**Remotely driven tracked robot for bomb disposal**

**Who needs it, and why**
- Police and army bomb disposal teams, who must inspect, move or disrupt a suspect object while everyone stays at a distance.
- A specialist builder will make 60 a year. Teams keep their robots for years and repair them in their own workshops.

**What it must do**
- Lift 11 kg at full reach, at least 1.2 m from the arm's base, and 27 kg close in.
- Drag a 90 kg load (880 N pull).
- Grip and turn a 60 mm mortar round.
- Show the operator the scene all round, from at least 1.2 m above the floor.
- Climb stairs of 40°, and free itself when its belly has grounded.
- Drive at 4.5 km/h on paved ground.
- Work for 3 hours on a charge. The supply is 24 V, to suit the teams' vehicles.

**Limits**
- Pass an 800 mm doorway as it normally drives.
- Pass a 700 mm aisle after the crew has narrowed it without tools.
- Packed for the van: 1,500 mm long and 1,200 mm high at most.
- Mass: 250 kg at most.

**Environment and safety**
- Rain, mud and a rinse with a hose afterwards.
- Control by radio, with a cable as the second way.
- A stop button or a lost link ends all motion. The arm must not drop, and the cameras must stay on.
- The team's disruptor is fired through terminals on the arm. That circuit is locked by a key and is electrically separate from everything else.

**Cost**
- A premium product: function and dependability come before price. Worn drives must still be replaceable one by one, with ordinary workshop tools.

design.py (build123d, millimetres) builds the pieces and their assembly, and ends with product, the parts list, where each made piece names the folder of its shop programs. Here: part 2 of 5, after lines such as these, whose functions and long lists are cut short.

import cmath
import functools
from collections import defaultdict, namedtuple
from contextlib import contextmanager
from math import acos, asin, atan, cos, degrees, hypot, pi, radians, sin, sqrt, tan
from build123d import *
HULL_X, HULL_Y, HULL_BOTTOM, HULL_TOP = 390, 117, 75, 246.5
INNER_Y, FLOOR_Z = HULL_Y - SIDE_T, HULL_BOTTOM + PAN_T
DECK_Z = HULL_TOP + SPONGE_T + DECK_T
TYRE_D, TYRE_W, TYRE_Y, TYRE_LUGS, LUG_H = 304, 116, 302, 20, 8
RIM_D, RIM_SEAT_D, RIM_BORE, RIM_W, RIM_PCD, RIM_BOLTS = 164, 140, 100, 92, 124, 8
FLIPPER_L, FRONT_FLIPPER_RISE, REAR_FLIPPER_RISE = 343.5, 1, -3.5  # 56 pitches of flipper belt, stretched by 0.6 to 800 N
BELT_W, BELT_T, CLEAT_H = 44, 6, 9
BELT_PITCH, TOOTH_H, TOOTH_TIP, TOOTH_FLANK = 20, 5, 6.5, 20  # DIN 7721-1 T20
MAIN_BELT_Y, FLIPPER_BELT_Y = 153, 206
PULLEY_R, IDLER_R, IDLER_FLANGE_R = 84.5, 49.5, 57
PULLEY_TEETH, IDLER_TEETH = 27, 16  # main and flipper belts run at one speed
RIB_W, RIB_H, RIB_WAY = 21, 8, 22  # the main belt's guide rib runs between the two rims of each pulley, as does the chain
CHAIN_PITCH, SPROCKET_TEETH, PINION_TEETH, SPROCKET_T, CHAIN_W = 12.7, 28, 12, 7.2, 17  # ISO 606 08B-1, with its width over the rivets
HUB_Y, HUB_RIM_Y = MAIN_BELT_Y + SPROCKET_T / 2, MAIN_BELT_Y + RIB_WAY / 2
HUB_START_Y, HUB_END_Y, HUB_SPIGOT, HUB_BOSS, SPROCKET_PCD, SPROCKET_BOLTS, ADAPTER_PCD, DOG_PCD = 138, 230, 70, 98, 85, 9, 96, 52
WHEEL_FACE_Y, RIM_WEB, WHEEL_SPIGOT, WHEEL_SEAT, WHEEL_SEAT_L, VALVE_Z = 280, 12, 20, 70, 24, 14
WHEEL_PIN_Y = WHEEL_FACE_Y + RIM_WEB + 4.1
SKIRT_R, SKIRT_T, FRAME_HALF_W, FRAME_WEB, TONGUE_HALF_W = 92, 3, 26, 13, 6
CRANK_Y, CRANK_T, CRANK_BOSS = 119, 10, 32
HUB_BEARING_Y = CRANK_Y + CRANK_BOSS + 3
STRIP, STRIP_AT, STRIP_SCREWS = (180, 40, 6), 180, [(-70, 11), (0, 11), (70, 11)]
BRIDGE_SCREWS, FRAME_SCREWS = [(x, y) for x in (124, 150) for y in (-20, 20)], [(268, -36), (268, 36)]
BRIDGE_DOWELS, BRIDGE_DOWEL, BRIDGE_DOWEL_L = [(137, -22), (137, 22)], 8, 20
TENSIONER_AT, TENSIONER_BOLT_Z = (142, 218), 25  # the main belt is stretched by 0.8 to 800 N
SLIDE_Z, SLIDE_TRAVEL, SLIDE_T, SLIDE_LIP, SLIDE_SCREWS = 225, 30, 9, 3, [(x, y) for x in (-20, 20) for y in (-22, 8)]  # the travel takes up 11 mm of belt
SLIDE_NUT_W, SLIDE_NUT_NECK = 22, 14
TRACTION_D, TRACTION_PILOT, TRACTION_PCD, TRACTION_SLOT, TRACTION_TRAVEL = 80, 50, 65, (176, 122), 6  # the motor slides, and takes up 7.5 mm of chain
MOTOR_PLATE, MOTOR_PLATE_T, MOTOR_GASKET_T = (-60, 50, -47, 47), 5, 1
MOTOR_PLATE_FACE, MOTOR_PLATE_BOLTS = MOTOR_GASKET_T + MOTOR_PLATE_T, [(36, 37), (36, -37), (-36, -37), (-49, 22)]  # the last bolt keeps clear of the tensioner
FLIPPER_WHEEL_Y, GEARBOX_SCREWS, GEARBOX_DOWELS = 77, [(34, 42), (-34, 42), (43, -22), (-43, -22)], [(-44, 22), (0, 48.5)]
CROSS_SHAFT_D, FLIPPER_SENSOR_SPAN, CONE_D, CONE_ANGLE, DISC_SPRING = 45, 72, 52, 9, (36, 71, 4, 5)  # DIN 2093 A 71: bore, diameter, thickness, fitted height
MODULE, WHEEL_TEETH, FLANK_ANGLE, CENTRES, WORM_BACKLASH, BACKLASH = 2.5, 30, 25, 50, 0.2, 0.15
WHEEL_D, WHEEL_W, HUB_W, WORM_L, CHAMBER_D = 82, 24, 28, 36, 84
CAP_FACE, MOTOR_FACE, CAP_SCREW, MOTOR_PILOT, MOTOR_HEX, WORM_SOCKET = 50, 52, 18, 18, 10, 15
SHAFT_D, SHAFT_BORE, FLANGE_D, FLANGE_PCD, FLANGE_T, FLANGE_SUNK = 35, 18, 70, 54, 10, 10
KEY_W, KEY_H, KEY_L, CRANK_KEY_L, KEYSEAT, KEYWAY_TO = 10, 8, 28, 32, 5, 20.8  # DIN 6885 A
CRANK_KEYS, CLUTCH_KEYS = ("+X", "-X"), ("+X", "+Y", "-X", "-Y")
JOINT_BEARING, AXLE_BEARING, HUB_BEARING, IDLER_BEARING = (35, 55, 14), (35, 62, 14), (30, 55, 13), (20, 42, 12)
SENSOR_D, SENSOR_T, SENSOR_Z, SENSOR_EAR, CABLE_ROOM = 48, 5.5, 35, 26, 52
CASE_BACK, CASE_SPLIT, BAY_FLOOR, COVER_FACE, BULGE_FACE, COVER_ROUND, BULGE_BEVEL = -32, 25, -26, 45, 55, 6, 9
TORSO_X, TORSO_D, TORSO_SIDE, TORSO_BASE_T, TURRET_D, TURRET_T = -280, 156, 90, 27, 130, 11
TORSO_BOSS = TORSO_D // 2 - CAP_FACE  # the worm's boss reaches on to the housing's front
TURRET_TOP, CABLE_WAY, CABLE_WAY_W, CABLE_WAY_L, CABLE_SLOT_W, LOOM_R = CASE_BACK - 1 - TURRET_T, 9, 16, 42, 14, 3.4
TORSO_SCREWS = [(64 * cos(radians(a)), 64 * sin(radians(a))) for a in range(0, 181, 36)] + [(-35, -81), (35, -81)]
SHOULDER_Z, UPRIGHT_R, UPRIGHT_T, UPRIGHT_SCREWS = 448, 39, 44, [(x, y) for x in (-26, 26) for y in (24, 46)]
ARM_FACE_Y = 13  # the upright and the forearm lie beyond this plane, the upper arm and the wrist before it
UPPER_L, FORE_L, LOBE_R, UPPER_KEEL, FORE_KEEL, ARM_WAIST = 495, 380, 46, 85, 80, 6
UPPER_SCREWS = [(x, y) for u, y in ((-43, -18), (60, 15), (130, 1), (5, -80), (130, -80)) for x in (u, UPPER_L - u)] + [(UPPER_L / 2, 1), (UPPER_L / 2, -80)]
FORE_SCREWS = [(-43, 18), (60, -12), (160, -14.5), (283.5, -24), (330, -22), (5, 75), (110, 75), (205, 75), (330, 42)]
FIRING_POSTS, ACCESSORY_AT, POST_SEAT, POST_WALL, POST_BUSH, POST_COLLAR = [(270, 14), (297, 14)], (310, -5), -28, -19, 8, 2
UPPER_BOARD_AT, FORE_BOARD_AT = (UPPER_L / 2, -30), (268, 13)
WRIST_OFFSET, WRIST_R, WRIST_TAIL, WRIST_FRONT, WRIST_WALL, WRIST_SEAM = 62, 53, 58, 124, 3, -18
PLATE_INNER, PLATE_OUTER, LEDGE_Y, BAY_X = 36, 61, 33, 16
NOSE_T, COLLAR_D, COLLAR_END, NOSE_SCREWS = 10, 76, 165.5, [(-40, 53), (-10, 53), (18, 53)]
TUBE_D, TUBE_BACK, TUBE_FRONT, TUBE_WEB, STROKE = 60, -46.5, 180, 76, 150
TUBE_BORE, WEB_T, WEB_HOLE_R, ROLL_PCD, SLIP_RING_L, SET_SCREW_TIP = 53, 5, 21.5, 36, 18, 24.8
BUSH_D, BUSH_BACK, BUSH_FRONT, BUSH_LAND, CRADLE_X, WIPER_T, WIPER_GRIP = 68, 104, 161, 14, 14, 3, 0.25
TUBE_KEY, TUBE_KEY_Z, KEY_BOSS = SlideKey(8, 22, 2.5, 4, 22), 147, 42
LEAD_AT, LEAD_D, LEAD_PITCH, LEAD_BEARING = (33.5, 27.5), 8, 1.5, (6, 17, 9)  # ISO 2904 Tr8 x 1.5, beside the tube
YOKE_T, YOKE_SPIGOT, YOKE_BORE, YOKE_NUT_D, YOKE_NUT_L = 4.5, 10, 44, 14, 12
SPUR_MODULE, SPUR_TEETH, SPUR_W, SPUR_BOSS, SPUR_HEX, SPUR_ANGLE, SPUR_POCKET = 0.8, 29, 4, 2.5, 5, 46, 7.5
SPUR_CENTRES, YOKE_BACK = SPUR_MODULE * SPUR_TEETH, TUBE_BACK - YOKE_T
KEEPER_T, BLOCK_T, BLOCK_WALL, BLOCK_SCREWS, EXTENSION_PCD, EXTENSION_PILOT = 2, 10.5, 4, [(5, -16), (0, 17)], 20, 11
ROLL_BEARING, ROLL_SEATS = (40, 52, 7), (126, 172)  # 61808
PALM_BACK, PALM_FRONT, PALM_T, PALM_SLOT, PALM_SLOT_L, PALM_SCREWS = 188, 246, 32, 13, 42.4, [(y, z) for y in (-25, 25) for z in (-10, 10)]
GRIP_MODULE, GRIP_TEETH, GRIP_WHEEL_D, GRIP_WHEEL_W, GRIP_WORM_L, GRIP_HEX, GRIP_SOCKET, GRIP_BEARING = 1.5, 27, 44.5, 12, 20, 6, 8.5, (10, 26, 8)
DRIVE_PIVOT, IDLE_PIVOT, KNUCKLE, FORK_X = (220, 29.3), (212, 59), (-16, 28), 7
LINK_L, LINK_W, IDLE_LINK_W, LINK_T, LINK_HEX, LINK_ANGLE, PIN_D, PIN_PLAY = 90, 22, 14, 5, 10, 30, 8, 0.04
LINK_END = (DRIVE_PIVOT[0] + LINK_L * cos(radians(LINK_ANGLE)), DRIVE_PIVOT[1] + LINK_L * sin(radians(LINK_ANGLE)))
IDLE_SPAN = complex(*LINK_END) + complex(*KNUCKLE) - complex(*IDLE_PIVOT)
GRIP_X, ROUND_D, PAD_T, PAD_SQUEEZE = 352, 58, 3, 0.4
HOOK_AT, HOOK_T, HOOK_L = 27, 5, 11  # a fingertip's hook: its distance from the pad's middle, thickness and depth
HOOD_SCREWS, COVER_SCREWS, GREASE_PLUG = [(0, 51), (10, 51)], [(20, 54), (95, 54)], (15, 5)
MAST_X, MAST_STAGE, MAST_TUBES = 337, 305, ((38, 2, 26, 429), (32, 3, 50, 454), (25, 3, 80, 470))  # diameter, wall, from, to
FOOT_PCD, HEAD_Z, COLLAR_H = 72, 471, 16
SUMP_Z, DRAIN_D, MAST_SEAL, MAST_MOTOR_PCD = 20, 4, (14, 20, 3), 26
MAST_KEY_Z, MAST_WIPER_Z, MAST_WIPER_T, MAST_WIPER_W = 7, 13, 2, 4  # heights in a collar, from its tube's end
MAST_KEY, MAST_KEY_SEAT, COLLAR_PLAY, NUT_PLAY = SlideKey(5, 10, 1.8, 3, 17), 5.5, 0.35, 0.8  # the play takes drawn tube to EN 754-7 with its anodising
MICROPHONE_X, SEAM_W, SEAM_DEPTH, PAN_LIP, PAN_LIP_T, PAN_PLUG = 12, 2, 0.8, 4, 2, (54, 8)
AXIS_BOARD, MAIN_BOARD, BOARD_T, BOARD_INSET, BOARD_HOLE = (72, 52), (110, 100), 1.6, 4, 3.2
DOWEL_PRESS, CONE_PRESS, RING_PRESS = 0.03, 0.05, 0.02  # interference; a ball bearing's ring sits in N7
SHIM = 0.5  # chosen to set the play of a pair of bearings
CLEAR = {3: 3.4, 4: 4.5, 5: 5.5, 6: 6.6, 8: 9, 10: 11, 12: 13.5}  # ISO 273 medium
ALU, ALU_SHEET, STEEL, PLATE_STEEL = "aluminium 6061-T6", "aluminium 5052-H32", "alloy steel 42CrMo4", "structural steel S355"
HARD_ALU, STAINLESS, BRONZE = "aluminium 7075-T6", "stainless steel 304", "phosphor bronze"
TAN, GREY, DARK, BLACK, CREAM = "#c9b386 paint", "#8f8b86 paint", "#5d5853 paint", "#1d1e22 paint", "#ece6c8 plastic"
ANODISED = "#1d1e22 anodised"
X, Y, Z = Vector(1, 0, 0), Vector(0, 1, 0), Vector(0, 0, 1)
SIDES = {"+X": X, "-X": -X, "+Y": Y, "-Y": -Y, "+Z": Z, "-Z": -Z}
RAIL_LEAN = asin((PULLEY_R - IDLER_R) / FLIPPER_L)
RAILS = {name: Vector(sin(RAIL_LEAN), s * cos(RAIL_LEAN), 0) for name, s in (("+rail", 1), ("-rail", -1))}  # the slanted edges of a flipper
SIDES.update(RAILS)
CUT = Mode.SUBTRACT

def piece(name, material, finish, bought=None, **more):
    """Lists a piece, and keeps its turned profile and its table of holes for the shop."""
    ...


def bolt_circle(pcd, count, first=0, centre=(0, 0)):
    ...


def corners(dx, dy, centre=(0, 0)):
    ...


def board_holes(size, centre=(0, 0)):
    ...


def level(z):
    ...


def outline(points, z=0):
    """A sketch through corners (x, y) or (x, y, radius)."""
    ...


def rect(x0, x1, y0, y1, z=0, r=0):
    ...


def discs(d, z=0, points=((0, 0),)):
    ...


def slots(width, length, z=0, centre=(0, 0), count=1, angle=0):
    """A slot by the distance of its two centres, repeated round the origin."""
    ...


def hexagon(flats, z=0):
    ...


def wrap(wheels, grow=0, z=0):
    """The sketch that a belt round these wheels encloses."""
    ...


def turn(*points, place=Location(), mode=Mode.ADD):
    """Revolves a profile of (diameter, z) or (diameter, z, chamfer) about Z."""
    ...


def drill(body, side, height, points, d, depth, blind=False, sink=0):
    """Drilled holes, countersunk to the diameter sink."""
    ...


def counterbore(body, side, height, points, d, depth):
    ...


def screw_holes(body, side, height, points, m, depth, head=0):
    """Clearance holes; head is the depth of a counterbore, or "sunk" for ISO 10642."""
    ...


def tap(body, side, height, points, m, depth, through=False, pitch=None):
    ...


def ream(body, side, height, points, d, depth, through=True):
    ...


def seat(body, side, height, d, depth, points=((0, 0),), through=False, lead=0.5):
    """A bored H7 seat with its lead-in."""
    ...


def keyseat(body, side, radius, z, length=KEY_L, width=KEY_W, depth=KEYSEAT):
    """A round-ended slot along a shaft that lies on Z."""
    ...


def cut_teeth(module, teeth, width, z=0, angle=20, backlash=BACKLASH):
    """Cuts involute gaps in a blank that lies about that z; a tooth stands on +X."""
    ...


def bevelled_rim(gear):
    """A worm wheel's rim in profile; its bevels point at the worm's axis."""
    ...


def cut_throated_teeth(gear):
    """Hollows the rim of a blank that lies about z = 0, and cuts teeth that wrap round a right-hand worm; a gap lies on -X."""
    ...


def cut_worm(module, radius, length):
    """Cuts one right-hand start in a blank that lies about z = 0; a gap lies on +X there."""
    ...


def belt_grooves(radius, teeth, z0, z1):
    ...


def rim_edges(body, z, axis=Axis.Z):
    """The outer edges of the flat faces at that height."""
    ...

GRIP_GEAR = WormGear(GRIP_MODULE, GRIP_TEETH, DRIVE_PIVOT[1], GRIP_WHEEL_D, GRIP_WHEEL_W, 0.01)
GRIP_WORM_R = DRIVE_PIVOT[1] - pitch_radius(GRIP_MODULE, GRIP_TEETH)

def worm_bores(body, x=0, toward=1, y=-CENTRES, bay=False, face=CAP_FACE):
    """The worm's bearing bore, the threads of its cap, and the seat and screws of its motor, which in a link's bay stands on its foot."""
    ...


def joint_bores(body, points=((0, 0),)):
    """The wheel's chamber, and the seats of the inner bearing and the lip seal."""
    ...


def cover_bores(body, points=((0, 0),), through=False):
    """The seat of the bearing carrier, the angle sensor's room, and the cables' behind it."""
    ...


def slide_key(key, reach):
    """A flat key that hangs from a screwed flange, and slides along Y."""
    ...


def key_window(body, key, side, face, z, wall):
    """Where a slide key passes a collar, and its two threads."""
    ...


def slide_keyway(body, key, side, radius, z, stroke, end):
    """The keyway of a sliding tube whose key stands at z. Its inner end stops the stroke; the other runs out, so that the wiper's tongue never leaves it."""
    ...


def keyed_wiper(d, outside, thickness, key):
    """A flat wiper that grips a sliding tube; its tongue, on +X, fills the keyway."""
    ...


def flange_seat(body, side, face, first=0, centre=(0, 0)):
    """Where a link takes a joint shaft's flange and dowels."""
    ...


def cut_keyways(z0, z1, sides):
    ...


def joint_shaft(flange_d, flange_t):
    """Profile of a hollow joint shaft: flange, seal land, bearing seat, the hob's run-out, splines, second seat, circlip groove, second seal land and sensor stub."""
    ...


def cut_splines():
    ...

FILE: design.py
# ======================================================================== running gear

@piece("Flipper gearbox", ALU, "aluminium")
def make_flipper_gearbox():
    with BuildPart() as box:
        extrude(outline([(-CAP_FACE, -77, 3), (MOTOR_FACE, -77, 3), (MOTOR_FACE, -10, 30), (MOTOR_FACE - 7, 55, 3), (-CAP_FACE, 55, 3)], -CASE_SPLIT), 2 * CASE_SPLIT)  # slants clear of the traction motor
        seat(box, "+Z", CASE_SPLIT, CHAMBER_D, CASE_SPLIT + HUB_W / 2 + 1)
        seat(box, "+Z", -HUB_W / 2 - 1, CROSS_SHAFT_D + 1, CASE_SPLIT - HUB_W / 2 - 1, through=True)
        seat(box, "-Z", -CASE_SPLIT, 55, 7)
        tap(box, "+Z", CASE_SPLIT, GEARBOX_SCREWS, 8, 16)
        ream(box, "+Z", CASE_SPLIT, GEARBOX_DOWELS, 6 - DOWEL_PRESS, 10, through=False)
        tap(box, "-Z", -CASE_SPLIT, bolt_circle(FLIPPER_SENSOR_SPAN, 2), 3, 6)
        worm_bores(box)
    return box.part


CRANK_KEY_Y = CRANK_Y + CRANK_BOSS / 2


@piece("Cross shaft", STEEL, "blackened steel")
def make_cross_shaft():  # each hub screw clamps its stack of inner rings toward the thick middle, never through the balls
    d, end, far, near = SHAFT_D + 0.01, HUB_END_Y - 4, -INNER_Y - 1, FLIPPER_WHEEL_Y - HUB_W / 2 - 1
    with BuildPart() as shaft:
        turn((0, -end), (30, -end, 1), (30, 1 - HUB_BEARING_Y), (d, 1 - HUB_BEARING_Y, 0.5), (d, far), (CROSS_SHAFT_D, far, 0.5), (CROSS_SHAFT_D, near, 1), (d, near), (d, HUB_BEARING_Y, 0.5), (30, HUB_BEARING_Y),
             (30, end, 1), (0, end))
        tap(shaft, "+Z", end, [(0, 0)], 12, 24)
        tap(shaft, "-Z", -end, [(0, 0)], 12, 24)
        for z, length, sides in ((-CRANK_KEY_Y, CRANK_KEY_L, CRANK_KEYS), (FLIPPER_WHEEL_Y, KEY_L, CLUTCH_KEYS), (CRANK_KEY_Y, CRANK_KEY_L, CRANK_KEYS)):
            for side in sides:
                keyseat(shaft, side, SHAFT_D / 2 + 0.01, z, length)
    return shaft.part


@piece("Flipper crank", PLATE_STEEL, BLACK)
def make_flipper_crank():
    with BuildPart() as crank:
        extrude(outline([(-38, -38, 38), (163, -38, 14), (163, 38, 14), (-38, 38, 38)]), CRANK_T)
        extrude(discs(58), CRANK_BOSS)
        seat(crank, "+Z", CRANK_BOSS, SHAFT_D + 0.02, CRANK_BOSS, through=True)
        tap(crank, "+Z", CRANK_T, BRIDGE_SCREWS, 8, CRANK_T, through=True)
        ream(crank, "+Z", CRANK_T, BRIDGE_DOWELS, BRIDGE_DOWEL + 0.02, CRANK_T)
        cut_keyways(0, CRANK_BOSS, CRANK_KEYS)
    return crank.part


BRIDGE_L, RAIL_FACE = FLIPPER_BELT_Y - FRAME_WEB - CRANK_Y - CRANK_T, PULLEY_R - TOOTH_H - 0.5 - STRIP[2]


@piece("Flipper bridge", ALU, ANODISED)
def make_flipper_bridge():  # reaches over the main track; two dowels in each face carry the flipper's moment
    with BuildPart() as bridge:
        extrude(rect(114, 160, -31, 31, r=8), BRIDGE_L)
        screw_holes(bridge, "+Z", BRIDGE_L, BRIDGE_SCREWS, 8, BRIDGE_L)
        for side, face in (("+Z", BRIDGE_L), ("-Z", 0)):
            ream(bridge, side, face, BRIDGE_DOWELS, BRIDGE_DOWEL - DOWEL_PRESS, BRIDGE_DOWEL_L / 2 + 1, through=False)
    return bridge.part


def flipper_frame(outer):
    """Half a frame, from the belt's middle out: the idlers' tongue, the rail under the belt, and the skirt that guides it."""
    pulleys, rail = [(0, 0, PULLEY_R), (FLIPPER_L, 0, IDLER_R)], FRAME_HALF_W - SKIRT_T
    start, end = PULLEY_R + 4, FLIPPER_L - 45

    def taper(root, tip, x0, x1, r):
        half = [root + (tip - root) * x / FLIPPER_L for x in (x0, x1)]
        return [(x0, -half[0], r), (x1, -half[1], r), (x1, half[1], r), (x0, half[0], r)]
    under = [(p[2] - PULLEY_R + RAIL_FACE) / cos(RAIL_LEAN) for p in pulleys]
    with BuildPart() as frame:
        extrude(outline(taper(SKIRT_R, IDLER_FLANGE_R, 45, FLIPPER_L - 24, 2), rail), SKIRT_T)
        extrude(discs(2 * PULLEY_R + 4, rail), SKIRT_T, mode=CUT)
        extrude(outline(taper(*under, start, end, 5)), rail)
        extrude(outline([(end - 12, -36), (end, -36), (end, -22, 7), (FLIPPER_L + 30, -22, 8), (FLIPPER_L + 30, 22, 8), (end, 22, 7), (end, 36), (end - 12, 36)]), TONGUE_HALF_W)
        extrude(discs(2 * IDLER_FLANGE_R + 4, TONGUE_HALF_W, [(FLIPPER_L, 0)]), FRAME_HALF_W, mode=CUT)
        extrude(slots(20.2, 8, 0, (FLIPPER_L + 2, 0)), TONGUE_HALF_W, mode=CUT)  # 2 mm back to slip the belt on, 6 of take-up
        extrude(outline(taper(56, 24, 100, 252, 7), FRAME_WEB), FRAME_HALF_W, mode=CUT)
        screw_holes(frame, "+Z", FRAME_WEB, BRIDGE_SCREWS, 8, FRAME_WEB)
        if outer:
            screw_holes(frame, "+Z", FRAME_HALF_W, FRAME_SCREWS, 6, FRAME_HALF_W, head=8)
        else:
            tap(frame, "-Z", 0, FRAME_SCREWS, 6, 15)
            ream(frame, "+Z", FRAME_WEB, BRIDGE_DOWELS, BRIDGE_DOWEL + 0.02, FRAME_WEB)
            for side in RAILS:
                tap(frame, side, RAIL_FACE, [(STRIP_AT + x, z) for x, z in STRIP_SCREWS], 4, 8)
    return frame.part


@piece("Outer flipper frame", ALU, ANODISED)
def make_outer_flipper_frame():
    return flipper_frame(True)


@piece("Inner flipper frame", ALU, ANODISED)
def make_inner_flipper_frame():
    return flipper_frame(False)


@piece("Wear strip", "HDPE", "black plastic")
def make_wear_strip():  # the flipper belt's teeth slide on it
    length, width, t = STRIP
    with BuildPart() as strip:
        extrude(rect(-length / 2, length / 2, -width / 2, width / 2), t)
        counterbore(strip, "+Z", t, STRIP_SCREWS, 8.5, 3.5)
        screw_holes(strip, "+Z", t - 3.5, STRIP_SCREWS, 4, t - 3.5)
    return strip.part


@piece("Idler", ALU, ANODISED)
def make_idler():  # one of a pair, from the belt's middle out
    d, face = IDLER_BEARING[1] - RING_PRESS, FRAME_HALF_W
    with BuildPart() as idler:
        turn((36, 7), (80, 7), (80, RIB_WAY / 2), (2 * IDLER_R, RIB_WAY / 2), (2 * IDLER_R, face - SKIRT_T), (2 * IDLER_FLANGE_R, face - SKIRT_T), (2 * IDLER_FLANGE_R, face, 1), (58, face, 0.5), (58, 21), (d, 21, 0.5), (d, 9), (36, 9))
        belt_grooves(IDLER_R, IDLER_TEETH, 7, face - SKIRT_T)
    return idler.part


@piece("Idler axle", STAINLESS, "stainless steel")
def make_idler_axle():
    with BuildPart() as axle:
        turn((0, -20.8), (20, -20.8, 0.5), (20, 20.8, 0.5), (0, 20.8))
        tap(axle, "+Z", 20.8, [(0, 0)], 8, 14)
        tap(axle, "-Z", -20.8, [(0, 0)], 8, 14)
    return axle.part


def motor_flange(t):
    """Covers the hull's slot all through the traction motor's travel."""
    with BuildPart() as plate:
        extrude(rect(*MOTOR_PLATE, r=12), t)
        extrude(discs(TRACTION_PILOT + 0.3), t, mode=CUT)
        for centre in MOTOR_PLATE_BOLTS:
            extrude(slots(CLEAR[8], TRACTION_TRAVEL - 1, 0, centre), t, mode=CUT)
        screw_holes(plate, "+Z", t, bolt_circle(TRACTION_PCD, 4), 6, t)
    return plate.part


@piece("Motor plate", STAINLESS, "stainless steel")
def make_motor_plate():  # slides under four bolts, which an open spanner reaches behind the track
    return motor_flange(MOTOR_PLATE_T)


@piece("Motor gasket", "rubber NBR", "black rubber")  # hard sheet of NBR-bound fibre
def make_motor_gasket():  # seals the plate to the motor and to the hull
    return motor_flange(MOTOR_GASKET_T)


@piece("Tensioner slide", ALU, ANODISED)
def make_tensioner_slide():  # an upright T-slot on the outside of the hull
    half = SLIDE_TRAVEL / 2 + 15
    with BuildPart() as slide:
        extrude(rect(-28, 28, -half, half, r=4), SLIDE_T)
        extrude(rect(-SLIDE_NUT_W / 2 - 0.2, SLIDE_NUT_W / 2 + 0.2, -half, half), SLIDE_T - SLIDE_LIP, mode=CUT)
        extrude(slots(SLIDE_NUT_NECK + 0.3, SLIDE_TRAVEL, angle=90), SLIDE_T, mode=CUT)
        screw_holes(slide, "+Z", SLIDE_T, SLIDE_SCREWS, 5, SLIDE_T, head="sunk")
    return slide.part


@piece("Tensioner nut", STEEL, "zinc steel")
def make_tensioner_nut():  # its neck passes through the slide and centres the stub
    top = SLIDE_T + 3.5
    with BuildPart() as nut:
        extrude(rect(-SLIDE_NUT_W / 2, SLIDE_NUT_W / 2, -13, 13, 0.3, 2), SLIDE_T - SLIDE_LIP - 0.3)
        extrude(discs(SLIDE_NUT_NECK, 0.3), top - 0.3)
        tap(nut, "+Z", top, [(0, 0)], 10, top - 0.3, through=True)
    return nut.part


@piece("Tensioner stub", STAINLESS, "stainless steel")
def make_tensioner_stub():  # one bolt from outside clamps cap, inner rings and stub to the slide
    foot = HULL_Y + SLIDE_T - MAIN_BELT_Y
    with BuildPart() as stub:
        turn((SLIDE_NUT_NECK + 0.2, foot, 0.5), (44, foot, 0.5), (44, foot + 4, 0.5), (27, foot + 4), (27, -21), (20, -21), (20, 20.8, 0.5), (CLEAR[10], 20.8), (CLEAR[10], foot + 4), (SLIDE_NUT_NECK + 0.2, foot + 4))
    return stub.part


@piece("Tensioner cap", STAINLESS, "stainless steel")
def make_tensioner_cap():
    with BuildPart() as cap:
        turn((CLEAR[10], 21), (27, 21), (27, 22.5), (54, 22.5), (54, 27, 1), (36, 27, 1), (36, TENSIONER_BOLT_Z), (CLEAR[10], TENSIONER_BOLT_Z))
    return cap.part


@piece("Idler cap", STAINLESS, "stainless steel")
def make_idler_cap():
    with BuildPart() as cap:
        turn((0, 21), (27, 21), (27, 22.5), (54, 22.5), (54, 27, 1), (0, 27))
        screw_holes(cap, "+Z", 27, [(0, 0)], 8, 6, head="sunk")
    return cap.part


@piece("Track hub", ALU, ANODISED)
def make_track_hub():  # the flipper's pulley and the outer rim of the main pulley in one
    d, w = HUB_BEARING[1] - RING_PRESS, HUB_BEARING[2]
    with BuildPart() as hub:
        turn((61, HUB_START_Y, 0.5), (HUB_SPIGOT - 0.1, HUB_START_Y, 0.5), (HUB_SPIGOT - 0.1, HUB_Y), (HUB_BOSS, HUB_Y), (HUB_BOSS, HUB_RIM_Y), (2 * PULLEY_R, HUB_RIM_Y, 1), (2 * PULLEY_R, HUB_END_Y - 2),
             (120, HUB_END_Y - 2), (120, HUB_END_Y), (d, HUB_END_Y, 0.5), (d, HUB_END_Y - 3 - w), (49, HUB_END_Y - 3 - w), (49, HUB_BEARING_Y + w), (d, HUB_BEARING_Y + w), (d, HUB_BEARING_Y - 1, 0.5), (61, HUB_BEARING_Y - 1))
        belt_grooves(PULLEY_R, PULLEY_TEETH, HUB_RIM_Y, HUB_END_Y - 2)
        tap(hub, "-Z", HUB_Y, bolt_circle(SPROCKET_PCD, SPROCKET_BOLTS), 6, 14)
        tap(hub, "+Z", HUB_END_Y, bolt_circle(ADAPTER_PCD, 6), 8, 20)
    return hub.part


PULLEY_FACE_Y = MAIN_BELT_Y - BELT_W / 2


@piece("Inner pulley", ALU, ANODISED)
def make_inner_pulley():  # carries the main belt's inner edge; its grooves meet the hub's on any of the nine screws
    rim, boss = MAIN_BELT_Y - RIB_WAY / 2, HUB_Y - SPROCKET_T
    with BuildPart() as pulley:
        turn((HUB_SPIGOT, PULLEY_FACE_Y, 1.5), (2 * PULLEY_R, PULLEY_FACE_Y, 0.5), (2 * PULLEY_R, rim, 1), (HUB_BOSS, rim), (HUB_BOSS, boss), (HUB_SPIGOT, boss, 0.5))
        belt_grooves(PULLEY_R, PULLEY_TEETH, PULLEY_FACE_Y, rim)
        screw_holes(pulley, "-Z", PULLEY_FACE_Y, bolt_circle(SPROCKET_PCD, SPROCKET_BOLTS), 6, boss - PULLEY_FACE_Y, head=7)
    return pulley.part


@piece("Hub spacer", ALU, ANODISED)
def make_hub_spacer():  # takes the sprocket's place on the two hubs that the belt drives
    with BuildPart() as washer:
        turn((HUB_SPIGOT, HUB_Y - SPROCKET_T, 0.5), (HUB_BOSS, HUB_Y - SPROCKET_T, 0.5), (HUB_BOSS, HUB_Y, 0.5), (HUB_SPIGOT, HUB_Y, 0.5))
        screw_holes(washer, "+Z", HUB_Y, bolt_circle(SPROCKET_PCD, SPROCKET_BOLTS), 6, SPROCKET_T)
    return washer.part


@piece("Wheel adapter", STAINLESS, "stainless steel")
def make_wheel_adapter():
    nose = WHEEL_FACE_Y + RIM_WEB + 14
    with BuildPart() as adapter:
        turn((44, HUB_END_Y - 2, 0.5), (54.9, HUB_END_Y - 2, 0.5), (54.9, HUB_END_Y), (118, HUB_END_Y, 0.5), (118, HUB_END_Y + 8, 1), (WHEEL_SEAT - 0.1, HUB_END_Y + 8), (WHEEL_SEAT - 0.1, WHEEL_FACE_Y, 1),
             (WHEEL_SPIGOT - 0.2, WHEEL_FACE_Y), (WHEEL_SPIGOT - 0.2, nose, 2), (0, nose), (0, HUB_END_Y + 18), (44, HUB_END_Y + 18))
        screw_holes(adapter, "+Z", HUB_END_Y + 8, bolt_circle(ADAPTER_PCD, 6), 8, 8)
        ream(adapter, "+Z", WHEEL_FACE_Y, bolt_circle(DOG_PCD, 3), 10 - DOWEL_PRESS, 14, through=False)
        drill(adapter, "+X", WHEEL_SPIGOT / 2, [(0, WHEEL_PIN_Y)], 6.2, WHEEL_SPIGOT)
    return adapter.part


@piece("Rim", ALU, BLACK)
def make_rim():
    half, web = RIM_W / 2, WHEEL_FACE_Y - TYRE_Y
    with BuildPart() as rim:
        turn((RIM_BORE, -half - 7, 1), (RIM_D, -half - 7, 2), (RIM_D, -half, 1), (RIM_SEAT_D, -half), (RIM_SEAT_D, half, 1), (RIM_BORE, half, 0.5), (RIM_BORE, web + RIM_WEB), (WHEEL_SPIGOT, web + RIM_WEB, 0.5),
             (WHEEL_SPIGOT, web, 1), (WHEEL_SEAT, web), (WHEEL_SEAT, web - WHEEL_SEAT_L, 1), (RIM_BORE, web - WHEEL_SEAT_L))
        tap(rim, "+Y", RIM_SEAT_D / 2, [(0, VALVE_Z)], 8, 21, through=True)  # valve
        tap(rim, "+Z", half, bolt_circle(RIM_PCD, RIM_BOLTS), 6, 16)
        drill(rim, "-Z", web, bolt_circle(DOG_PCD, 3), 10.1, RIM_WEB)
    return rim.part


@piece("Bead ring", ALU, BLACK)
def make_bead_ring():
    with BuildPart() as ring:
        turn((94, -3), (RIM_BORE - 0.2, -3, 0.5), (RIM_BORE - 0.2, 0), (RIM_D, 0, 1), (RIM_D, 7, 2), (94, 7, 2))
        screw_holes(ring, "+Z", 7, bolt_circle(RIM_PCD, RIM_BOLTS), 6, 7)
    return ring.part


# ======================================================================== torso and arm

def torso_outline(z):
    """Round, with a flat for the worm's cap and one for its motor."""
    r = TORSO_D / 2
    with BuildSketch(level(z), mode=Mode.PRIVATE) as sketch:
        Circle(r)
        add(rect(-CAP_FACE, MOTOR_FACE, -TORSO_SIDE, 0, r=8))
        add(rect(-2 * r, -CAP_FACE, -2 * r, -17, r=7), mode=CUT)
        add(rect(MOTOR_FACE, 2 * r, -2 * r, -17, r=7), mode=CUT)
    return sketch.sketch


@piece("Torso housing", ALU, "#a5a19c paint")
def make_torso_housing():
    with BuildPart() as housing:
        extrude(torso_outline(CASE_BACK), CASE_SPLIT - CASE_BACK)
        extrude(outline([(-TORSO_D / 2, 0), (-TORSO_D / 2, -TORSO_SIDE, 8), (0, -TORSO_SIDE), (0, 0)], CASE_BACK), CASE_SPLIT - CASE_BACK)
        joint_bores(housing)
        worm_bores(housing, face=CAP_FACE + TORSO_BOSS)
        tap(housing, "+Z", CASE_SPLIT, TORSO_SCREWS, 8, 20)
    return housing.part


@piece("Torso base", ALU, "#998f82 paint")
def make_torso_base():
    with BuildPart() as base:
        extrude(torso_outline(CASE_SPLIT), TORSO_BASE_T)
        extrude(slots(CABLE_SLOT_W, 20, CASE_SPLIT, (20, 0)), SENSOR_Z + SENSOR_T + 4 - CASE_SPLIT, mode=CUT)  # for the sensor's ear and lead
        cover_bores(base, through=True)
        screw_holes(base, "+Z", CASE_SPLIT + TORSO_BASE_T, TORSO_SCREWS, 8, TORSO_BASE_T)
    return base.part


@piece("Turret", STEEL, DARK)
def make_turret():
    with BuildPart() as turret:
        turn(*joint_shaft(TURRET_D, TURRET_T))
        extrude(slots(CABLE_WAY_W, CABLE_WAY_L, TURRET_TOP, (0, -CABLE_WAY_L / 2), angle=90), CABLE_WAY, mode=CUT)  # cable way
        screw_holes(turret, "+Z", CASE_BACK - 1, [(x, -y) for x, y in UPRIGHT_SCREWS], 8, TURRET_T, head="sunk")
        cut_splines()
    return turret.part


TORSO_Z = DECK_Z + TORSO_BASE_T + CASE_SPLIT
UPRIGHT_H = SHOULDER_Z - (TORSO_Z - TURRET_TOP)


@piece("Shoulder upright", ALU, GREY)
def make_shoulder_upright():
    with BuildPart() as upright:
        extrude(outline([(-UPRIGHT_R, -UPRIGHT_H), (UPRIGHT_R, -UPRIGHT_H), (UPRIGHT_R, UPRIGHT_R, UPRIGHT_R), (-UPRIGHT_R, UPRIGHT_R, UPRIGHT_R)], -UPRIGHT_T), UPRIGHT_T)
        extrude(slots(CABLE_WAY_W, 24, 0, (0, -UPRIGHT_H), angle=90), -25, mode=CUT)  # the loom bends here
        flange_seat(upright, "+Z", 0)
        seat(upright, "+Z", -FLANGE_SUNK, 32, 30, lead=0)
        screw_holes(upright, "-Z", -UPRIGHT_T, bolt_circle(FLANGE_PCD, 6), 8, UPRIGHT_T - FLANGE_SUNK, head=9)
        drill(upright, "-Y", -UPRIGHT_H, [(0, -25)], CABLE_WAY_W, UPRIGHT_H - 12)  # cable way
        tap(upright, "-Y", -UPRIGHT_H, [(x, ARM_FACE_Y - y) for x, y in UPRIGHT_SCREWS], 8, 22)
    return upright.part


def dog_bone(z):
    """The upper arm's outline: a straight keel along the worms, and a lobe over each wheel."""
    end = [(85, ARM_WAIST, 90), (25, LOBE_R, 50), (-CAP_FACE, LOBE_R, 45), (-CAP_FACE, -UPPER_KEEL, 12)]
    return outline(end + [(UPPER_L - x, y, r) for x, y, r in end[::-1]], z)


UPPER_AXES = [(0, 0), (UPPER_L, 0)]
BULGE = [(-36, -38, 10), (112, -38, 10), (112, -6, 10), (56, -1, 30), (20, 36, 30), (-36, 36, 34)]
CABLE_SLOT = (36, -18)
EAR_ANGLE = degrees(asin(CABLE_SLOT[1] / SENSOR_EAR))


@piece("Upper arm", ALU, GREY)
def make_upper_arm():
    with BuildPart() as arm:
        extrude(dog_bone(CASE_BACK), CASE_SPLIT - CASE_BACK)
        fillet(rim_edges(arm, CASE_BACK), 3)
        extrude(rect(MOTOR_FACE, UPPER_L - MOTOR_FACE, -76.5, -3, BAY_FLOOR, 5.2), CASE_SPLIT - BAY_FLOOR, mode=CUT)
        joint_bores(arm, UPPER_AXES)
        worm_bores(arm, bay=True)
        worm_bores(arm, UPPER_L, -1, bay=True)
        tap(arm, "+Z", CASE_SPLIT, UPPER_SCREWS, 4, 10)
        tap(arm, "-Z", CASE_BACK, board_holes(AXIS_BOARD, UPPER_BOARD_AT), 3, BAY_FLOOR - CASE_BACK, through=True)
    return arm.part


def arm_cover(shape, bulges, axes, ways, recess, screws):
    """A link's cover: it holds the bearing carriers in, and its bulges hide the angle sensors."""
    with BuildPart() as cover:
        extrude(shape, COVER_FACE - CASE_SPLIT)
        fillet(rim_edges(cover, COVER_FACE), COVER_ROUND)
        for bulge in bulges:
            extrude(outline(bulge, COVER_FACE), BULGE_FACE - COVER_FACE)
        chamfer(rim_edges(cover, BULGE_FACE), BULGE_BEVEL)
        extrude(recess, COVER_FACE - 4 - CASE_SPLIT, mode=CUT)
        for way in ways:
            extrude(slots(CABLE_SLOT_W, 56, CASE_SPLIT, way), CABLE_ROOM - CASE_SPLIT, mode=CUT)  # cable way
        cover_bores(cover, axes)
        drill(cover, "-Z", CASE_SPLIT, screws, CLEAR[4], COVER_FACE - 8 - CASE_SPLIT)
        counterbore(cover, "+Z", COVER_FACE, screws, 7.5, 8)
    return cover.part


@piece("Upper arm cover", ALU, TAN)
def make_upper_arm_cover():
    return arm_cover(dog_bone(CASE_SPLIT), [BULGE, [(UPPER_L - x, y, r) for x, y, r in BULGE]], UPPER_AXES, [CABLE_SLOT, (UPPER_L - CABLE_SLOT[0], CABLE_SLOT[1])],
                     rect(MOTOR_FACE, UPPER_L - MOTOR_FACE, -70, -4, CASE_SPLIT, 9), UPPER_SCREWS)


def forearm_outline(z):
    """From the wrist back to the elbow; +Y is the keel."""
    return outline([(-CAP_FACE, FORE_KEEL, 7), (-CAP_FACE, -LOBE_R, 45), (25, -LOBE_R, 50), (75, -13, 60), (FORE_L + 42, -43, 40), (FORE_L + 42, 36, 40), (220, FORE_KEEL, 80)], z)


@piece("Forearm", ALU, "#77726f paint")
def make_forearm():
    with BuildPart() as arm:
        extrude(forearm_outline(CASE_BACK), CASE_SPLIT - CASE_BACK)
        fillet(rim_edges(arm, CASE_BACK), 2)
        extrude(outline([(MOTOR_FACE, 72, 5.2), (MOTOR_FACE, -2, 5.2), (225, -14, 5.2), (245, POST_WALL, 5.2), (320, POST_WALL, 5.2), (320, 53, 5.2), (228, 72, 5.2)], BAY_FLOOR), CASE_SPLIT - BAY_FLOOR, mode=CUT)
        extrude(slots(11, 70, 0, (FORE_L - 35, 0)), CASE_SPLIT, mode=CUT)  # cable way
        joint_bores(arm)
        worm_bores(arm, y=CENTRES, bay=True)
        flange_seat(arm, "-Z", CASE_BACK, 90, (FORE_L, 0))
        drill(arm, "+Z", CASE_SPLIT, [(FORE_L, 0)], 24, CASE_SPLIT - CASE_BACK)
        screw_holes(arm, "+Z", CASE_SPLIT, bolt_circle(FLANGE_PCD, 6, 30, (FORE_L, 0)), 8, CASE_SPLIT - CASE_BACK - FLANGE_SUNK, head=22)
        tap(arm, "+Z", CASE_SPLIT, FORE_SCREWS, 4, 10)
        tap(arm, "-Z", CASE_BACK, board_holes(AXIS_BOARD, FORE_BOARD_AT), 3, BAY_FLOOR - CASE_BACK, through=True)
        counterbore(arm, "-Y", POST_SEAT - 7, [*FIRING_POSTS, ACCESSORY_AT], 18, 7)
        drill(arm, "-Y", POST_SEAT, FIRING_POSTS, POST_BUSH + 0.2, POST_WALL - POST_SEAT)
        tap(arm, "-Y", POST_SEAT, [ACCESSORY_AT], 8, POST_WALL - POST_SEAT, through=True)
    return arm.part

@piece("Forearm cover", ALU, TAN)
def make_forearm_cover():
    return arm_cover(forearm_outline(CASE_SPLIT), [[(x, -y, r) for x, y, r in BULGE]], [(0, 0)], [(CABLE_SLOT[0], -CABLE_SLOT[1])],
                     outline([(MOTOR_FACE, 70, 9), (MOTOR_FACE, 0, 9), (320, -19, 9), (320, 47, 9), (228, 70, 9)], CASE_SPLIT), FORE_SCREWS)


# ======================================================================== wrist

def wrist_profile(inset):
    """Half the wrist's outline, tail first."""
    return [(inset - WRIST_TAIL, 46 - inset, 14 - inset), (-8, WRIST_R - inset, 40), (WRIST_FRONT, WRIST_R - inset)]


def wrist_outline(inset, z):
    half = wrist_profile(inset)
    return outline([(p[0], -p[1], *p[2:]) for p in half] + half[::-1], z)


PLATE_EDGE = WRIST_R - WRIST_WALL


LEAD_PLACE = Pos(LEAD_AT[1], -LEAD_AT[0], WRIST_FRONT - KEEPER_T) * Rot(0, 0, SPUR_ANGLE - 90)  # the screw block's face about the tool axis, with the motor toward +X


def beside_tube(points):
    """Points of the screw block, about the tool axis."""
    return [tuple((LEAD_PLACE * Pos(*p)).position)[:2] for p in points]


@piece("Wrist plate", ALU, TAN)
def make_wrist_plate():
    tail = WRIST_WALL + 0.3 - WRIST_TAIL
    with BuildPart() as plate:
        extrude(outline([(tail, -42.5, 12), (-5, -PLATE_EDGE, 40), (WRIST_FRONT, -PLATE_EDGE), (WRIST_FRONT, LEDGE_Y), (BAY_X, LEDGE_Y, 4.2), (BAY_X, PLATE_EDGE), (-5, PLATE_EDGE, 40), (tail, 42.5, 12)], PLATE_INNER),
                PLATE_OUTER - PLATE_INNER)
        extrude(outline([(BAY_X - 5, LEDGE_Y), (WRIST_FRONT, LEDGE_Y), (WRIST_FRONT, WRIST_R), (BAY_X + 6, WRIST_R), (BAY_X + 2, PLATE_EDGE, 5), (BAY_X - 5, PLATE_EDGE)], PLATE_OUTER), -WRIST_WALL)  # closes the motor's bay
        extrude(rect(tail, YOKE_BACK - 0.1, -10, 30, PLATE_INNER), -8)  # the yoke stops here
        extrude(rect(WRIST_FRONT - 16, WRIST_FRONT + 6, 14, LEDGE_Y + 6, PLATE_INNER, 5.2), 10.5, mode=CUT)  # room for the screw block
        extrude(outline([(-5, 0), (5, 0), (5, 38, 4), (BAY_X + 1, 38), (BAY_X + 1, WRIST_R), (-5, WRIST_R)], PLATE_INNER), 8, mode=CUT)  # the cable passes under the yoke
        flange_seat(plate, "+Z", PLATE_OUTER)
        drill(plate, "-Z", PLATE_INNER, [(0, 0)], 24, PLATE_OUTER - PLATE_INNER)
        screw_holes(plate, "-Z", PLATE_INNER, bolt_circle(FLANGE_PCD, 6), 8, PLATE_OUTER - PLATE_INNER - FLANGE_SUNK, head=5)
        tap(plate, "+Y", PLATE_EDGE, HOOD_SCREWS, 4, 9)
        tap(plate, "-Y", -PLATE_EDGE, COVER_SCREWS, 4, 10)
        tap(plate, "+X", WRIST_FRONT, NOSE_SCREWS, 6, 15)
    return plate.part


@piece("Wrist nose", ALU, "#8d857c paint")
def make_wrist_nose():  # about the tool axis; +X is toward the forearm and +Y down
    front, r = WRIST_FRONT + NOSE_T, BUSH_D / 2 + 7
    with BuildPart() as nose:
        extrude(outline([(-WRIST_R, -WRIST_R, WRIST_R), (PLATE_OUTER, -WRIST_R, 4), (PLATE_OUTER, WRIST_R, 4), (-WRIST_R, WRIST_R, WRIST_R)], WRIST_FRONT), NOSE_T)
        extrude(wrap([(0, 0, COLLAR_D / 2), (16, KEY_BOSS - 6, 6), (-16, KEY_BOSS - 6, 6)], 0, front), COLLAR_END - front)  # flat underneath, for the key
        chamfer(rim_edges(nose, COLLAR_END), 2)
        extrude(discs(SPUR_CENTRES + 4 * SPUR_MODULE, WRIST_FRONT, beside_tube([(0, 0), (SPUR_CENTRES, 0)])), SPUR_POCKET, mode=CUT)  # the gears run here
        extrude(outline([(-r, -r, r), (CRADLE_X, -r), (CRADLE_X, r), (-r, r, r)], BUSH_BACK), WRIST_FRONT - BUSH_BACK)  # the rear guide's cradle, open toward the yoke's nut
        seat(nose, "+Z", COLLAR_END, TUBE_D + 3, COLLAR_END - BUSH_FRONT - WIPER_T, through=True)
        seat(nose, "-Z", BUSH_BACK, BUSH_D, BUSH_FRONT + WIPER_T - BUSH_BACK)
        screw_holes(nose, "-Z", WRIST_FRONT, beside_tube(BLOCK_SCREWS), 4, NOSE_T)
        screw_holes(nose, "+Z", front, [(z, -y) for y, z in NOSE_SCREWS], 6, NOSE_T, head=3)
        key_window(nose, TUBE_KEY, "+Y", KEY_BOSS, TUBE_KEY_Z, KEY_BOSS - BUSH_D / 2)
    return nose.part


@piece("Guide bush", "PTFE", "black plastic")  # the carbon-filled grade
def make_guide_bush():  # bears on a land at each end, and holds the wiper against the nose's lip; the key passes through it and keeps it in
    bore, d, front = TUBE_D + 0.06, BUSH_D + 0.06, BUSH_FRONT
    with BuildPart() as bush:
        turn((bore, BUSH_BACK, 0.5), (d, BUSH_BACK, 0.5), (d, front), (bore, front), (bore, front - BUSH_LAND), (bore + 1, front - BUSH_LAND - 2), (bore + 1, BUSH_BACK + BUSH_LAND + 2), (bore, BUSH_BACK + BUSH_LAND))
        extrude(rect(CRADLE_X, d, -d, d, BUSH_BACK), WRIST_FRONT + SPUR_POCKET - BUSH_BACK, mode=CUT)
        keyseat(bush, "+Y", d / 2, TUBE_KEY_Z, TUBE_KEY.length + 0.2, TUBE_KEY.width + 0.2, 5)
    return bush.part


@piece("Tube wiper", "rubber NBR", "black rubber")
def make_tube_wiper():
    return keyed_wiper(TUBE_D, BUSH_D + 0.2, WIPER_T, TUBE_KEY)


@piece("Extension key", BRONZE, "bronze")
def make_extension_key():  # takes the roll torque, and ends the stroke
    return slide_key(TUBE_KEY, KEY_BOSS - TUBE_D / 2)


@piece("Wrist cover", "PA12", TAN)
def make_wrist_cover():
    with BuildPart() as cover:
        for inset, mode in ((0, Mode.ADD), (SEAM_DEPTH, Mode.ADD), (WRIST_WALL, CUT)):
            half = wrist_profile(inset)
            revolve(outline([(half[0][0], 0), *[(p[0], -p[1], *p[2:]) for p in half], (WRIST_FRONT, 0)]), Axis.X, 180, mode=mode)
            extrude(wrist_outline(inset, 0), PLATE_OUTER, mode=mode)
            if not inset:  # the seam round the tail
                extrude(rect(WRIST_SEAM, WRIST_SEAM + SEAM_W, -WRIST_R, WRIST_R), PLATE_OUTER, both=True, mode=CUT)
        extrude(rect(BAY_X, WRIST_FRONT, 40, 60, 15.5), PLATE_OUTER, mode=CUT)
        extrude(discs(9, Plane.XZ.offset(1 - WRIST_R), [GREASE_PLUG]), 7)
        drill(cover, "+Y", WRIST_R, [GREASE_PLUG], 4, 8)
        screw_holes(cover, "+Y", WRIST_R, HOOD_SCREWS, 4, WRIST_WALL)
        screw_holes(cover, "-Y", -WRIST_R, COVER_SCREWS, 4, WRIST_WALL)
    return cover.part


HOOD_NEAR, HOOD_RIB, HOOD_RECESS, ARM_CAMERA = 13, 2.5, 12, (78, 30)


@piece("Wrist hood", ALU, "#b9b2a6 paint")
def make_wrist_hood():  # covers the extension motor and carries the arm camera
    front = WRIST_FRONT + NOSE_T
    with BuildPart() as hood:
        extrude(outline([(-14, WRIST_R), (front, WRIST_R), (front, 93, 4), (104, 93, 30), (-14, 60, 4)], HOOD_NEAR - HOOD_RIB), PLATE_OUTER - HOOD_NEAR + HOOD_RIB)
        extrude(outline([(-14, 50), (front + 1, 50), (front + 1, 86), (105, 86, 23), (-14, 52.7)], HOOD_NEAR), -HOOD_RIB, dir=Z, mode=CUT)  # a rib stays along the top edge
        extrude(rect(BAY_X, front - 3, 16, PLATE_OUTER - 3, Plane.XZ.offset(-WRIST_R), 5.2), -HOOD_RECESS, mode=CUT)
        ream(hood, "+X", front, [ARM_CAMERA], 20, 26, through=False)
        drill(hood, "-Y", WRIST_R + HOOD_RECESS, [(104, ARM_CAMERA[1])], 12, 16, blind=True)  # cable way
        screw_holes(hood, "+Y", 72, HOOD_SCREWS, 4, 72 - WRIST_R, head=13)
        tap(hood, "-Z", HOOD_NEAR, [(122, ARM_CAMERA[0])], 4, 8, through=True)
    return hood.part


SPACER_Z, YOKE_SCREW_Z, SLIP_RING_Z = ROLL_SEATS[1] - 4, TUBE_BACK + YOKE_SPIGOT / 2, TUBE_WEB + WEB_T + 0.5
SPACER_SCREWS, YOKE_SCREWS, SPINDLE_BACK = ("+X", "-X"), ("+X", "+Y", "-X", "-Y"), SLIP_RING_Z + SLIP_RING_L + 0.5


@piece("Extension tube", STAINLESS, "stainless steel")
def make_extension_tube():  # all that passes the wiper has one section
    d, web = TUBE_D - 0.06, TUBE_WEB + WEB_T
    with BuildPart() as tube:
        turn((TUBE_BORE, TUBE_BACK, 0.5), (d, TUBE_BACK, 0.5), (d, TUBE_FRONT, 0.5), (ROLL_BEARING[1], TUBE_FRONT, 0.5), (ROLL_BEARING[1], ROLL_SEATS[0]), (50, ROLL_SEATS[0]), (50, web), (MOTOR_PILOT, web),
             (MOTOR_PILOT, TUBE_WEB), (TUBE_BORE, TUBE_WEB))
        slide_keyway(tube, TUBE_KEY, "+Y", TUBE_D / 2, TUBE_KEY_Z, STROKE, TUBE_FRONT)
        screw_holes(tube, "+Z", web, bolt_circle(ROLL_PCD, 4, 45), 5, WEB_T, head="sunk")
        drill(tube, "+Z", web, bolt_circle(2 * WEB_HOLE_R, 2, 90), 6, WEB_T)  # for the slip ring's peg and its lead
        for z, sides, wall in ((SPACER_Z, SPACER_SCREWS, TUBE_D - ROLL_BEARING[1]), (YOKE_SCREW_Z, YOKE_SCREWS, TUBE_D - TUBE_BORE)):
            for side in sides:
                tap(tube, side, sum(SIDES[side]) * TUBE_D / 2, [(0, z)], 4, wall / 2 + 0.5, through=True)
    return tube.part


@piece("Extension yoke", BRONZE, "bronze")
def make_extension_yoke():  # stiffens the tube's tail; its ear is the lead screw's nut
    nut, spigot = beside_tube([(0, 0)]), TUBE_BORE - 0.1
    with BuildPart() as yoke:
        extrude(wrap([(0, 0, TUBE_D / 2 - 0.5), (*nut[0], YOKE_NUT_D / 2)], 0, YOKE_BACK), YOKE_T)
        extrude(discs(YOKE_NUT_D, YOKE_BACK, nut), YOKE_NUT_L)
        extrude(discs(spigot, TUBE_BACK), YOKE_SPIGOT)
        extrude(discs(YOKE_BORE, YOKE_BACK), YOKE_T + YOKE_SPIGOT, mode=CUT)
        extrude(rect(-TUBE_D, 0, -6, 6, YOKE_BACK), YOKE_T, mode=CUT)  # cable way
        tap(yoke, "-Z", YOKE_BACK, nut, LEAD_D, YOKE_NUT_L, through=True, pitch=LEAD_PITCH)
        for side in YOKE_SCREWS:
            drill(yoke, side, sum(SIDES[side]) * spigot / 2, [(0, YOKE_SCREW_Z)], 4.1, 1.5, blind=True)
    return yoke.part


@piece("Screw block", ALU, "aluminium")
def make_screw_block():  # carries the lead screw's bearing and the motor
    far, motor = SPUR_CENTRES + 13, (SPUR_CENTRES, 0)
    with BuildPart() as block:
        extrude(outline([(-12, -6, 10), (5, -22, 4), (12, -13, 4.2), (far, -13, 13), (far, 13, 13), (6, 13, 4.2), (0, 26, 4), (-12, 5, 10)]), -BLOCK_T)
        extrude(rect(SPUR_CENTRES - 13.2, 2 * far, -far, far, -BLOCK_WALL), -BLOCK_T, mode=CUT)
        seat(block, "+Z", 0, LEAD_BEARING[1], LEAD_BEARING[2])
        drill(block, "+Z", -LEAD_BEARING[2], [(0, 0)], 13, BLOCK_T - LEAD_BEARING[2])
        ream(block, "+Z", 0, [motor], EXTENSION_PILOT, BLOCK_WALL)
        screw_holes(block, "+Z", 0, bolt_circle(EXTENSION_PCD, 2, 90, motor), 3, BLOCK_WALL)
        tap(block, "+Z", 0, BLOCK_SCREWS, 4, BLOCK_T, through=True)
    return block.part


@piece("Bearing keeper", STAINLESS, "stainless steel")
def make_bearing_keeper():  # lies between screw block and nose, and takes the lead screw's forward thrust
    with BuildPart() as keeper:
        extrude(wrap([(-1, 0, 11), (*BLOCK_SCREWS[0], 4.2), (2, 0, 11), (*BLOCK_SCREWS[1], 4.2)]), KEEPER_T)
        extrude(discs(13), KEEPER_T, mode=CUT)
        screw_holes(keeper, "+Z", KEEPER_T, BLOCK_SCREWS, 4, KEEPER_T)
    return keeper.part


@piece("Extension gear", STEEL, "steel")
def make_extension_gear():
    tip, top = SPUR_MODULE * (SPUR_TEETH + 2), SPUR_BOSS + SPUR_W
    with BuildPart() as gear:
        turn((SPUR_HEX, 0), (10, 0), (10, SPUR_BOSS), (tip, SPUR_BOSS), (tip, top), (SPUR_HEX, top))
        cut_teeth(SPUR_MODULE, SPUR_TEETH, SPUR_W, top - SPUR_W / 2)
        extrude(hexagon(SPUR_HEX), top, mode=CUT)
    return gear.part


@piece("Roll spindle", STAINLESS, "stainless steel")
def make_roll_spindle():
    back, clip, shoulder, floor = SLIP_RING_Z + 0.5, ROLL_SEATS[0], ROLL_SEATS[1] + ROLL_BEARING[2], SPINDLE_BACK + 4
    with BuildPart() as spindle:
        turn((0, back + 19.8), (MOTOR_HEX, back + 18), (MOTOR_HEX, back), (20, back, 0.5), (20, SPINDLE_BACK), (40, SPINDLE_BACK, 1), (40, clip - 1.85), (37.5, clip - 1.85), (37.5, clip), (40, clip), (40, shoulder),
             (43, shoulder), (43, PALM_BACK - 6), (66, PALM_BACK - 6, 0.5), (66, PALM_BACK, 0.5), (33, PALM_BACK, 0.5), (33, floor), (0, floor))
        extrude(hexagon(MOTOR_HEX, back), WORM_SOCKET, mode=CUT)
        screw_holes(spindle, "-Z", PALM_BACK - 6, PALM_SCREWS, 4, 6, head="sunk")
        drill(spindle, "-Z", SPINDLE_BACK, [(0, 13.5)], 5, floor - SPINDLE_BACK)
    return spindle.part


@piece("Roll spacer", HARD_ALU, "aluminium")
def make_roll_spacer():
    z0, z1, d = ROLL_SEATS[0] + ROLL_BEARING[2], ROLL_SEATS[1], ROLL_BEARING[1] - 0.06
    with BuildPart() as spacer:
        turn((46.5, z0), (d, z0, 0.3), (d, SPACER_Z - 2.05), (2 * SET_SCREW_TIP, SPACER_Z - 2.05), (2 * SET_SCREW_TIP, SPACER_Z + 2.05), (d, SPACER_Z + 2.05), (d, z1, 0.3), (46.5, z1))
    return spacer.part


# ======================================================================== gripper

def both_jaws(points):
    return [(x, s * y) for x, y in points for s in (1, -1)]


@piece("Palm", ALU, DARK)
def make_palm():
    half = [(PALM_BACK, 33, 2), (204, 68, 8), (222, 68, 8), (236, 34, 10), (PALM_FRONT, 26, 3)]
    floor = DRIVE_PIVOT[0] - 16 - GRIP_BEARING[2]
    with BuildPart() as palm:
        extrude(outline(half + [(x, -y, r) for x, y, r in half[::-1]]), PALM_T / 2, both=True)
        extrude(slots(PALM_SLOT, PALM_SLOT_L, Plane.XZ, (DRIVE_PIVOT[0], 0)), 70, both=True, mode=CUT)
        ream(palm, "+Z", PALM_T / 2, both_jaws([DRIVE_PIVOT]), 16, PALM_T)
        ream(palm, "+Z", PALM_T / 2, both_jaws([IDLE_PIVOT]), PIN_D - DOWEL_PRESS, PALM_T)
        seat(palm, "+X", PALM_FRONT, GRIP_BEARING[1], PALM_FRONT - floor)
        counterbore(palm, "+X", floor, [(0, 0)], 20, 1)  # only the bearing's outer ring stands on the floor
        drill(palm, "-X", PALM_BACK, [(0, 0)], 12, floor - PALM_BACK)
        screw_holes(palm, "+X", floor, [(0, -9.6), (0, 9.6)], 3, floor - PALM_BACK, head=4)
        tap(palm, "-X", PALM_BACK, PALM_SCREWS, 4, 11)
        tap(palm, "+X", PALM_FRONT, corners(17, 11), 3, 8)
    return palm.part


@piece("Palm cap", ALU, DARK)
def make_palm_cap():
    spigot = DRIVE_PIVOT[0] + 16 + GRIP_BEARING[2] + SHIM - PALM_FRONT
    with BuildPart() as cap:
        extrude(rect(-22, 22, -PALM_T / 2, PALM_T / 2, r=4), 4)
        extrude(discs(GRIP_BEARING[1] - 0.1), spigot)
        extrude(discs(20), spigot, mode=CUT)
        screw_holes(cap, "+Z", 4, corners(17, 11), 3, 4)
    return cap.part


@piece("Grip worm", STEEL, "steel")
def make_grip_worm():
    tip, h, d = 2 * (GRIP_WORM_R + GRIP_MODULE), GRIP_WORM_L / 2, GRIP_BEARING[0] + 0.01
    with BuildPart() as worm:
        turn((0, -23.5), (d, -23.5, 0.5), (d, -16), (13.5, -16), (13.5, -h), (tip, -h), (tip, h), (13.5, h), (13.5, 16), (d, 16), (d, 23.5, 0.5), (GRIP_HEX, 23.5), (GRIP_HEX, 13), (0, 11.9), place=Rot(0, 0, 45))
        cut_worm(GRIP_MODULE, GRIP_WORM_R, GRIP_WORM_L)
        extrude(hexagon(GRIP_HEX, 23.5), -GRIP_SOCKET, mode=CUT)
    return worm.part


@piece("Grip wheel", BRONZE, "bronze")
def make_grip_wheel():
    h, w = GRIP_WHEEL_W / 2, PALM_SLOT / 2 - 0.1
    with BuildPart() as wheel:
        turn((LINK_HEX, -w), (22, -w), (22, -h), *bevelled_rim(GRIP_GEAR), (22, h), (22, w), (LINK_HEX, w))
        cut_throated_teeth(GRIP_GEAR)
        extrude(hexagon(LINK_HEX), w, both=True, mode=CUT)
    return wheel.part


LINK_Z = PALM_T / 2 + 0.3


@piece("Link sleeve", BRONZE, "bronze")
def make_link_sleeve():  # the journal of the hexagon shaft
    with BuildPart() as sleeve:
        turn((LINK_HEX, PALM_SLOT / 2 - 0.1), (15.95, PALM_SLOT / 2 - 0.1, 0.3), (15.95, LINK_Z, 0.3), (LINK_HEX, LINK_Z))
        extrude(hexagon(LINK_HEX), LINK_Z, mode=CUT)
    return sleeve.part


@piece("Link shaft", STAINLESS, "stainless steel")
def make_link_shaft():
    end = LINK_Z + LINK_T - 0.3
    with BuildPart() as shaft:
        extrude(hexagon(LINK_HEX), end, both=True)
        tap(shaft, "+Z", end, [(0, 0)], 5, 11)
        tap(shaft, "-Z", -end, [(0, 0)], 5, 11)
    return shaft.part


@piece("Drive link", STAINLESS, DARK)
def make_drive_link():
    with BuildPart() as link:
        extrude(wrap([(0, 0, LINK_W / 2 + 1), (LINK_L, 0, LINK_W / 2 - 1)]), LINK_T)
        drill(link, "+Z", LINK_T, [(0, 0)], LINK_HEX, LINK_T)
        ream(link, "+Z", LINK_T, [(LINK_L, 0)], PIN_D, LINK_T)
        extrude(hexagon(LINK_HEX), LINK_T, mode=CUT)
    return link.part


@piece("Idle link", STAINLESS, DARK)
def make_idle_link():  # stays 1.4 clear of the grip wheel's teeth
    with BuildPart() as link:
        extrude(slots(IDLE_LINK_W, abs(IDLE_SPAN), 0, (abs(IDLE_SPAN) / 2, 0)), 12)
        ream(link, "+Z", 12, [(0, 0), (abs(IDLE_SPAN), 0)], PIN_D + 0.05, 12)
    return link.part


JAW_Y = ROUND_D / 2 + PAD_T - PAD_SQUEEZE - LINK_END[1]
PAD_X = GRIP_X - LINK_END[0]


@piece("Finger", ALU, "aluminium")
def make_finger():  # from the drive link's pin; its hook passes beside the other finger's
    tip = PAD_X + 20
    with BuildPart() as finger:
        extrude(outline([(-8, -11, 8), (14, -11, 12), (PAD_X - 20, JAW_Y, 3), (tip, JAW_Y, 2), (tip, JAW_Y + 9, 5), (PAD_X - 8, JAW_Y + 17, 20), (-10, 41, 9), (-30, 31, 9)]), PALM_T / 2, both=True)
        for s in (1, -1):
            extrude(rect(14, tip + 5, -60, 50, s * PALM_T / 2), -s * 5, mode=CUT)
        extrude(rect(-50, FORK_X, -60, 50), PALM_SLOT / 2, both=True, mode=CUT)
        hook, end = PAD_X + HOOK_AT, PAD_X + HOOK_AT + HOOK_T
        extrude(outline([(tip - 8, JAW_Y), (hook, JAW_Y, 3), (hook, JAW_Y - HOOK_L, 1), (end, JAW_Y - HOOK_L, 1), (end, JAW_Y + 8, 5), (tip - 8, JAW_Y + 8)], 1), PALM_T / 2 - 6)
        ream(finger, "+Z", PALM_T / 2, [(0, 0)], PIN_D, PALM_T)
        ream(finger, "+Z", PALM_T / 2, [KNUCKLE], PIN_D - DOWEL_PRESS, PALM_T)
    return finger.part


@piece("Finger pad", "rubber NBR", "black rubber")
def make_finger_pad():
    with BuildPart() as pad:
        extrude(rect(-17, 17, -10, 10, r=2), PAD_T)
    return pad.part


@piece("Finger pin", STAINLESS, "stainless steel")
def make_finger_pin():
    d, clip = PIN_D - PIN_PLAY, LINK_Z + LINK_T
    half = [(d, clip), (6, clip), (6, clip + 0.75), (d, clip + 0.75), (d, clip + 2.5, 0.5), (0, clip + 2.5)]  # DIN 6799 groove
    with BuildPart() as pin:
        turn(*[(p[0], -p[1], *p[2:]) for p in half[::-1]], *half)
    return pin.part


# ======================================================================== mast and head

MAST_MOTOR_SCREWS = bolt_circle(MAST_MOTOR_PCD, 4, 45)


@piece("Mast foot", ALU, "aluminium")
def make_mast_foot():  # what water gets into the mast falls into a sump round the screw's seal, and drains onto the deck
    (d, wall, floor, _), (_, seal, width) = MAST_TUBES[0], MAST_SEAL
    with BuildPart() as foot:
        turn((MOTOR_PILOT, 0, 0.5), (86, 0, 0.5), (86, 10, 1), (58, 10), (58, 48, 3), (50, 48), (50, 71, 1.5), (d + 0.1, 71, 0.5), (d + 0.1, floor), (d - 2 * wall, floor), (d - 2 * wall, SUMP_Z),
             (seal, SUMP_Z, 0.3), (seal, SUMP_Z - width), (MOTOR_PILOT, SUMP_Z - width))
        tap(foot, "-Z", 0, bolt_circle(FOOT_PCD, 4, 45), 6, 10, through=True)
        screw_holes(foot, "-Z", 0, MAST_MOTOR_SCREWS, 3, SUMP_Z)
        for side in ("+X", "+Y"):
            drill(foot, side, 29, [(0, SUMP_Z + DRAIN_D / 2 - 0.1)], DRAIN_D, 14, blind=True)
        tap(foot, "+X", 25, [(0, 60)], 5, 7, through=True)
        tap(foot, "+Y", 25, [(0, 60)], 5, 7, through=True)
    return foot.part


def mast_key_place(stage):
    """The seat and the height of the key in that stage's collar."""
    return MAST_TUBES[stage + 1][0] / 2 + MAST_KEY_SEAT, MAST_TUBES[stage][3] + MAST_KEY_Z
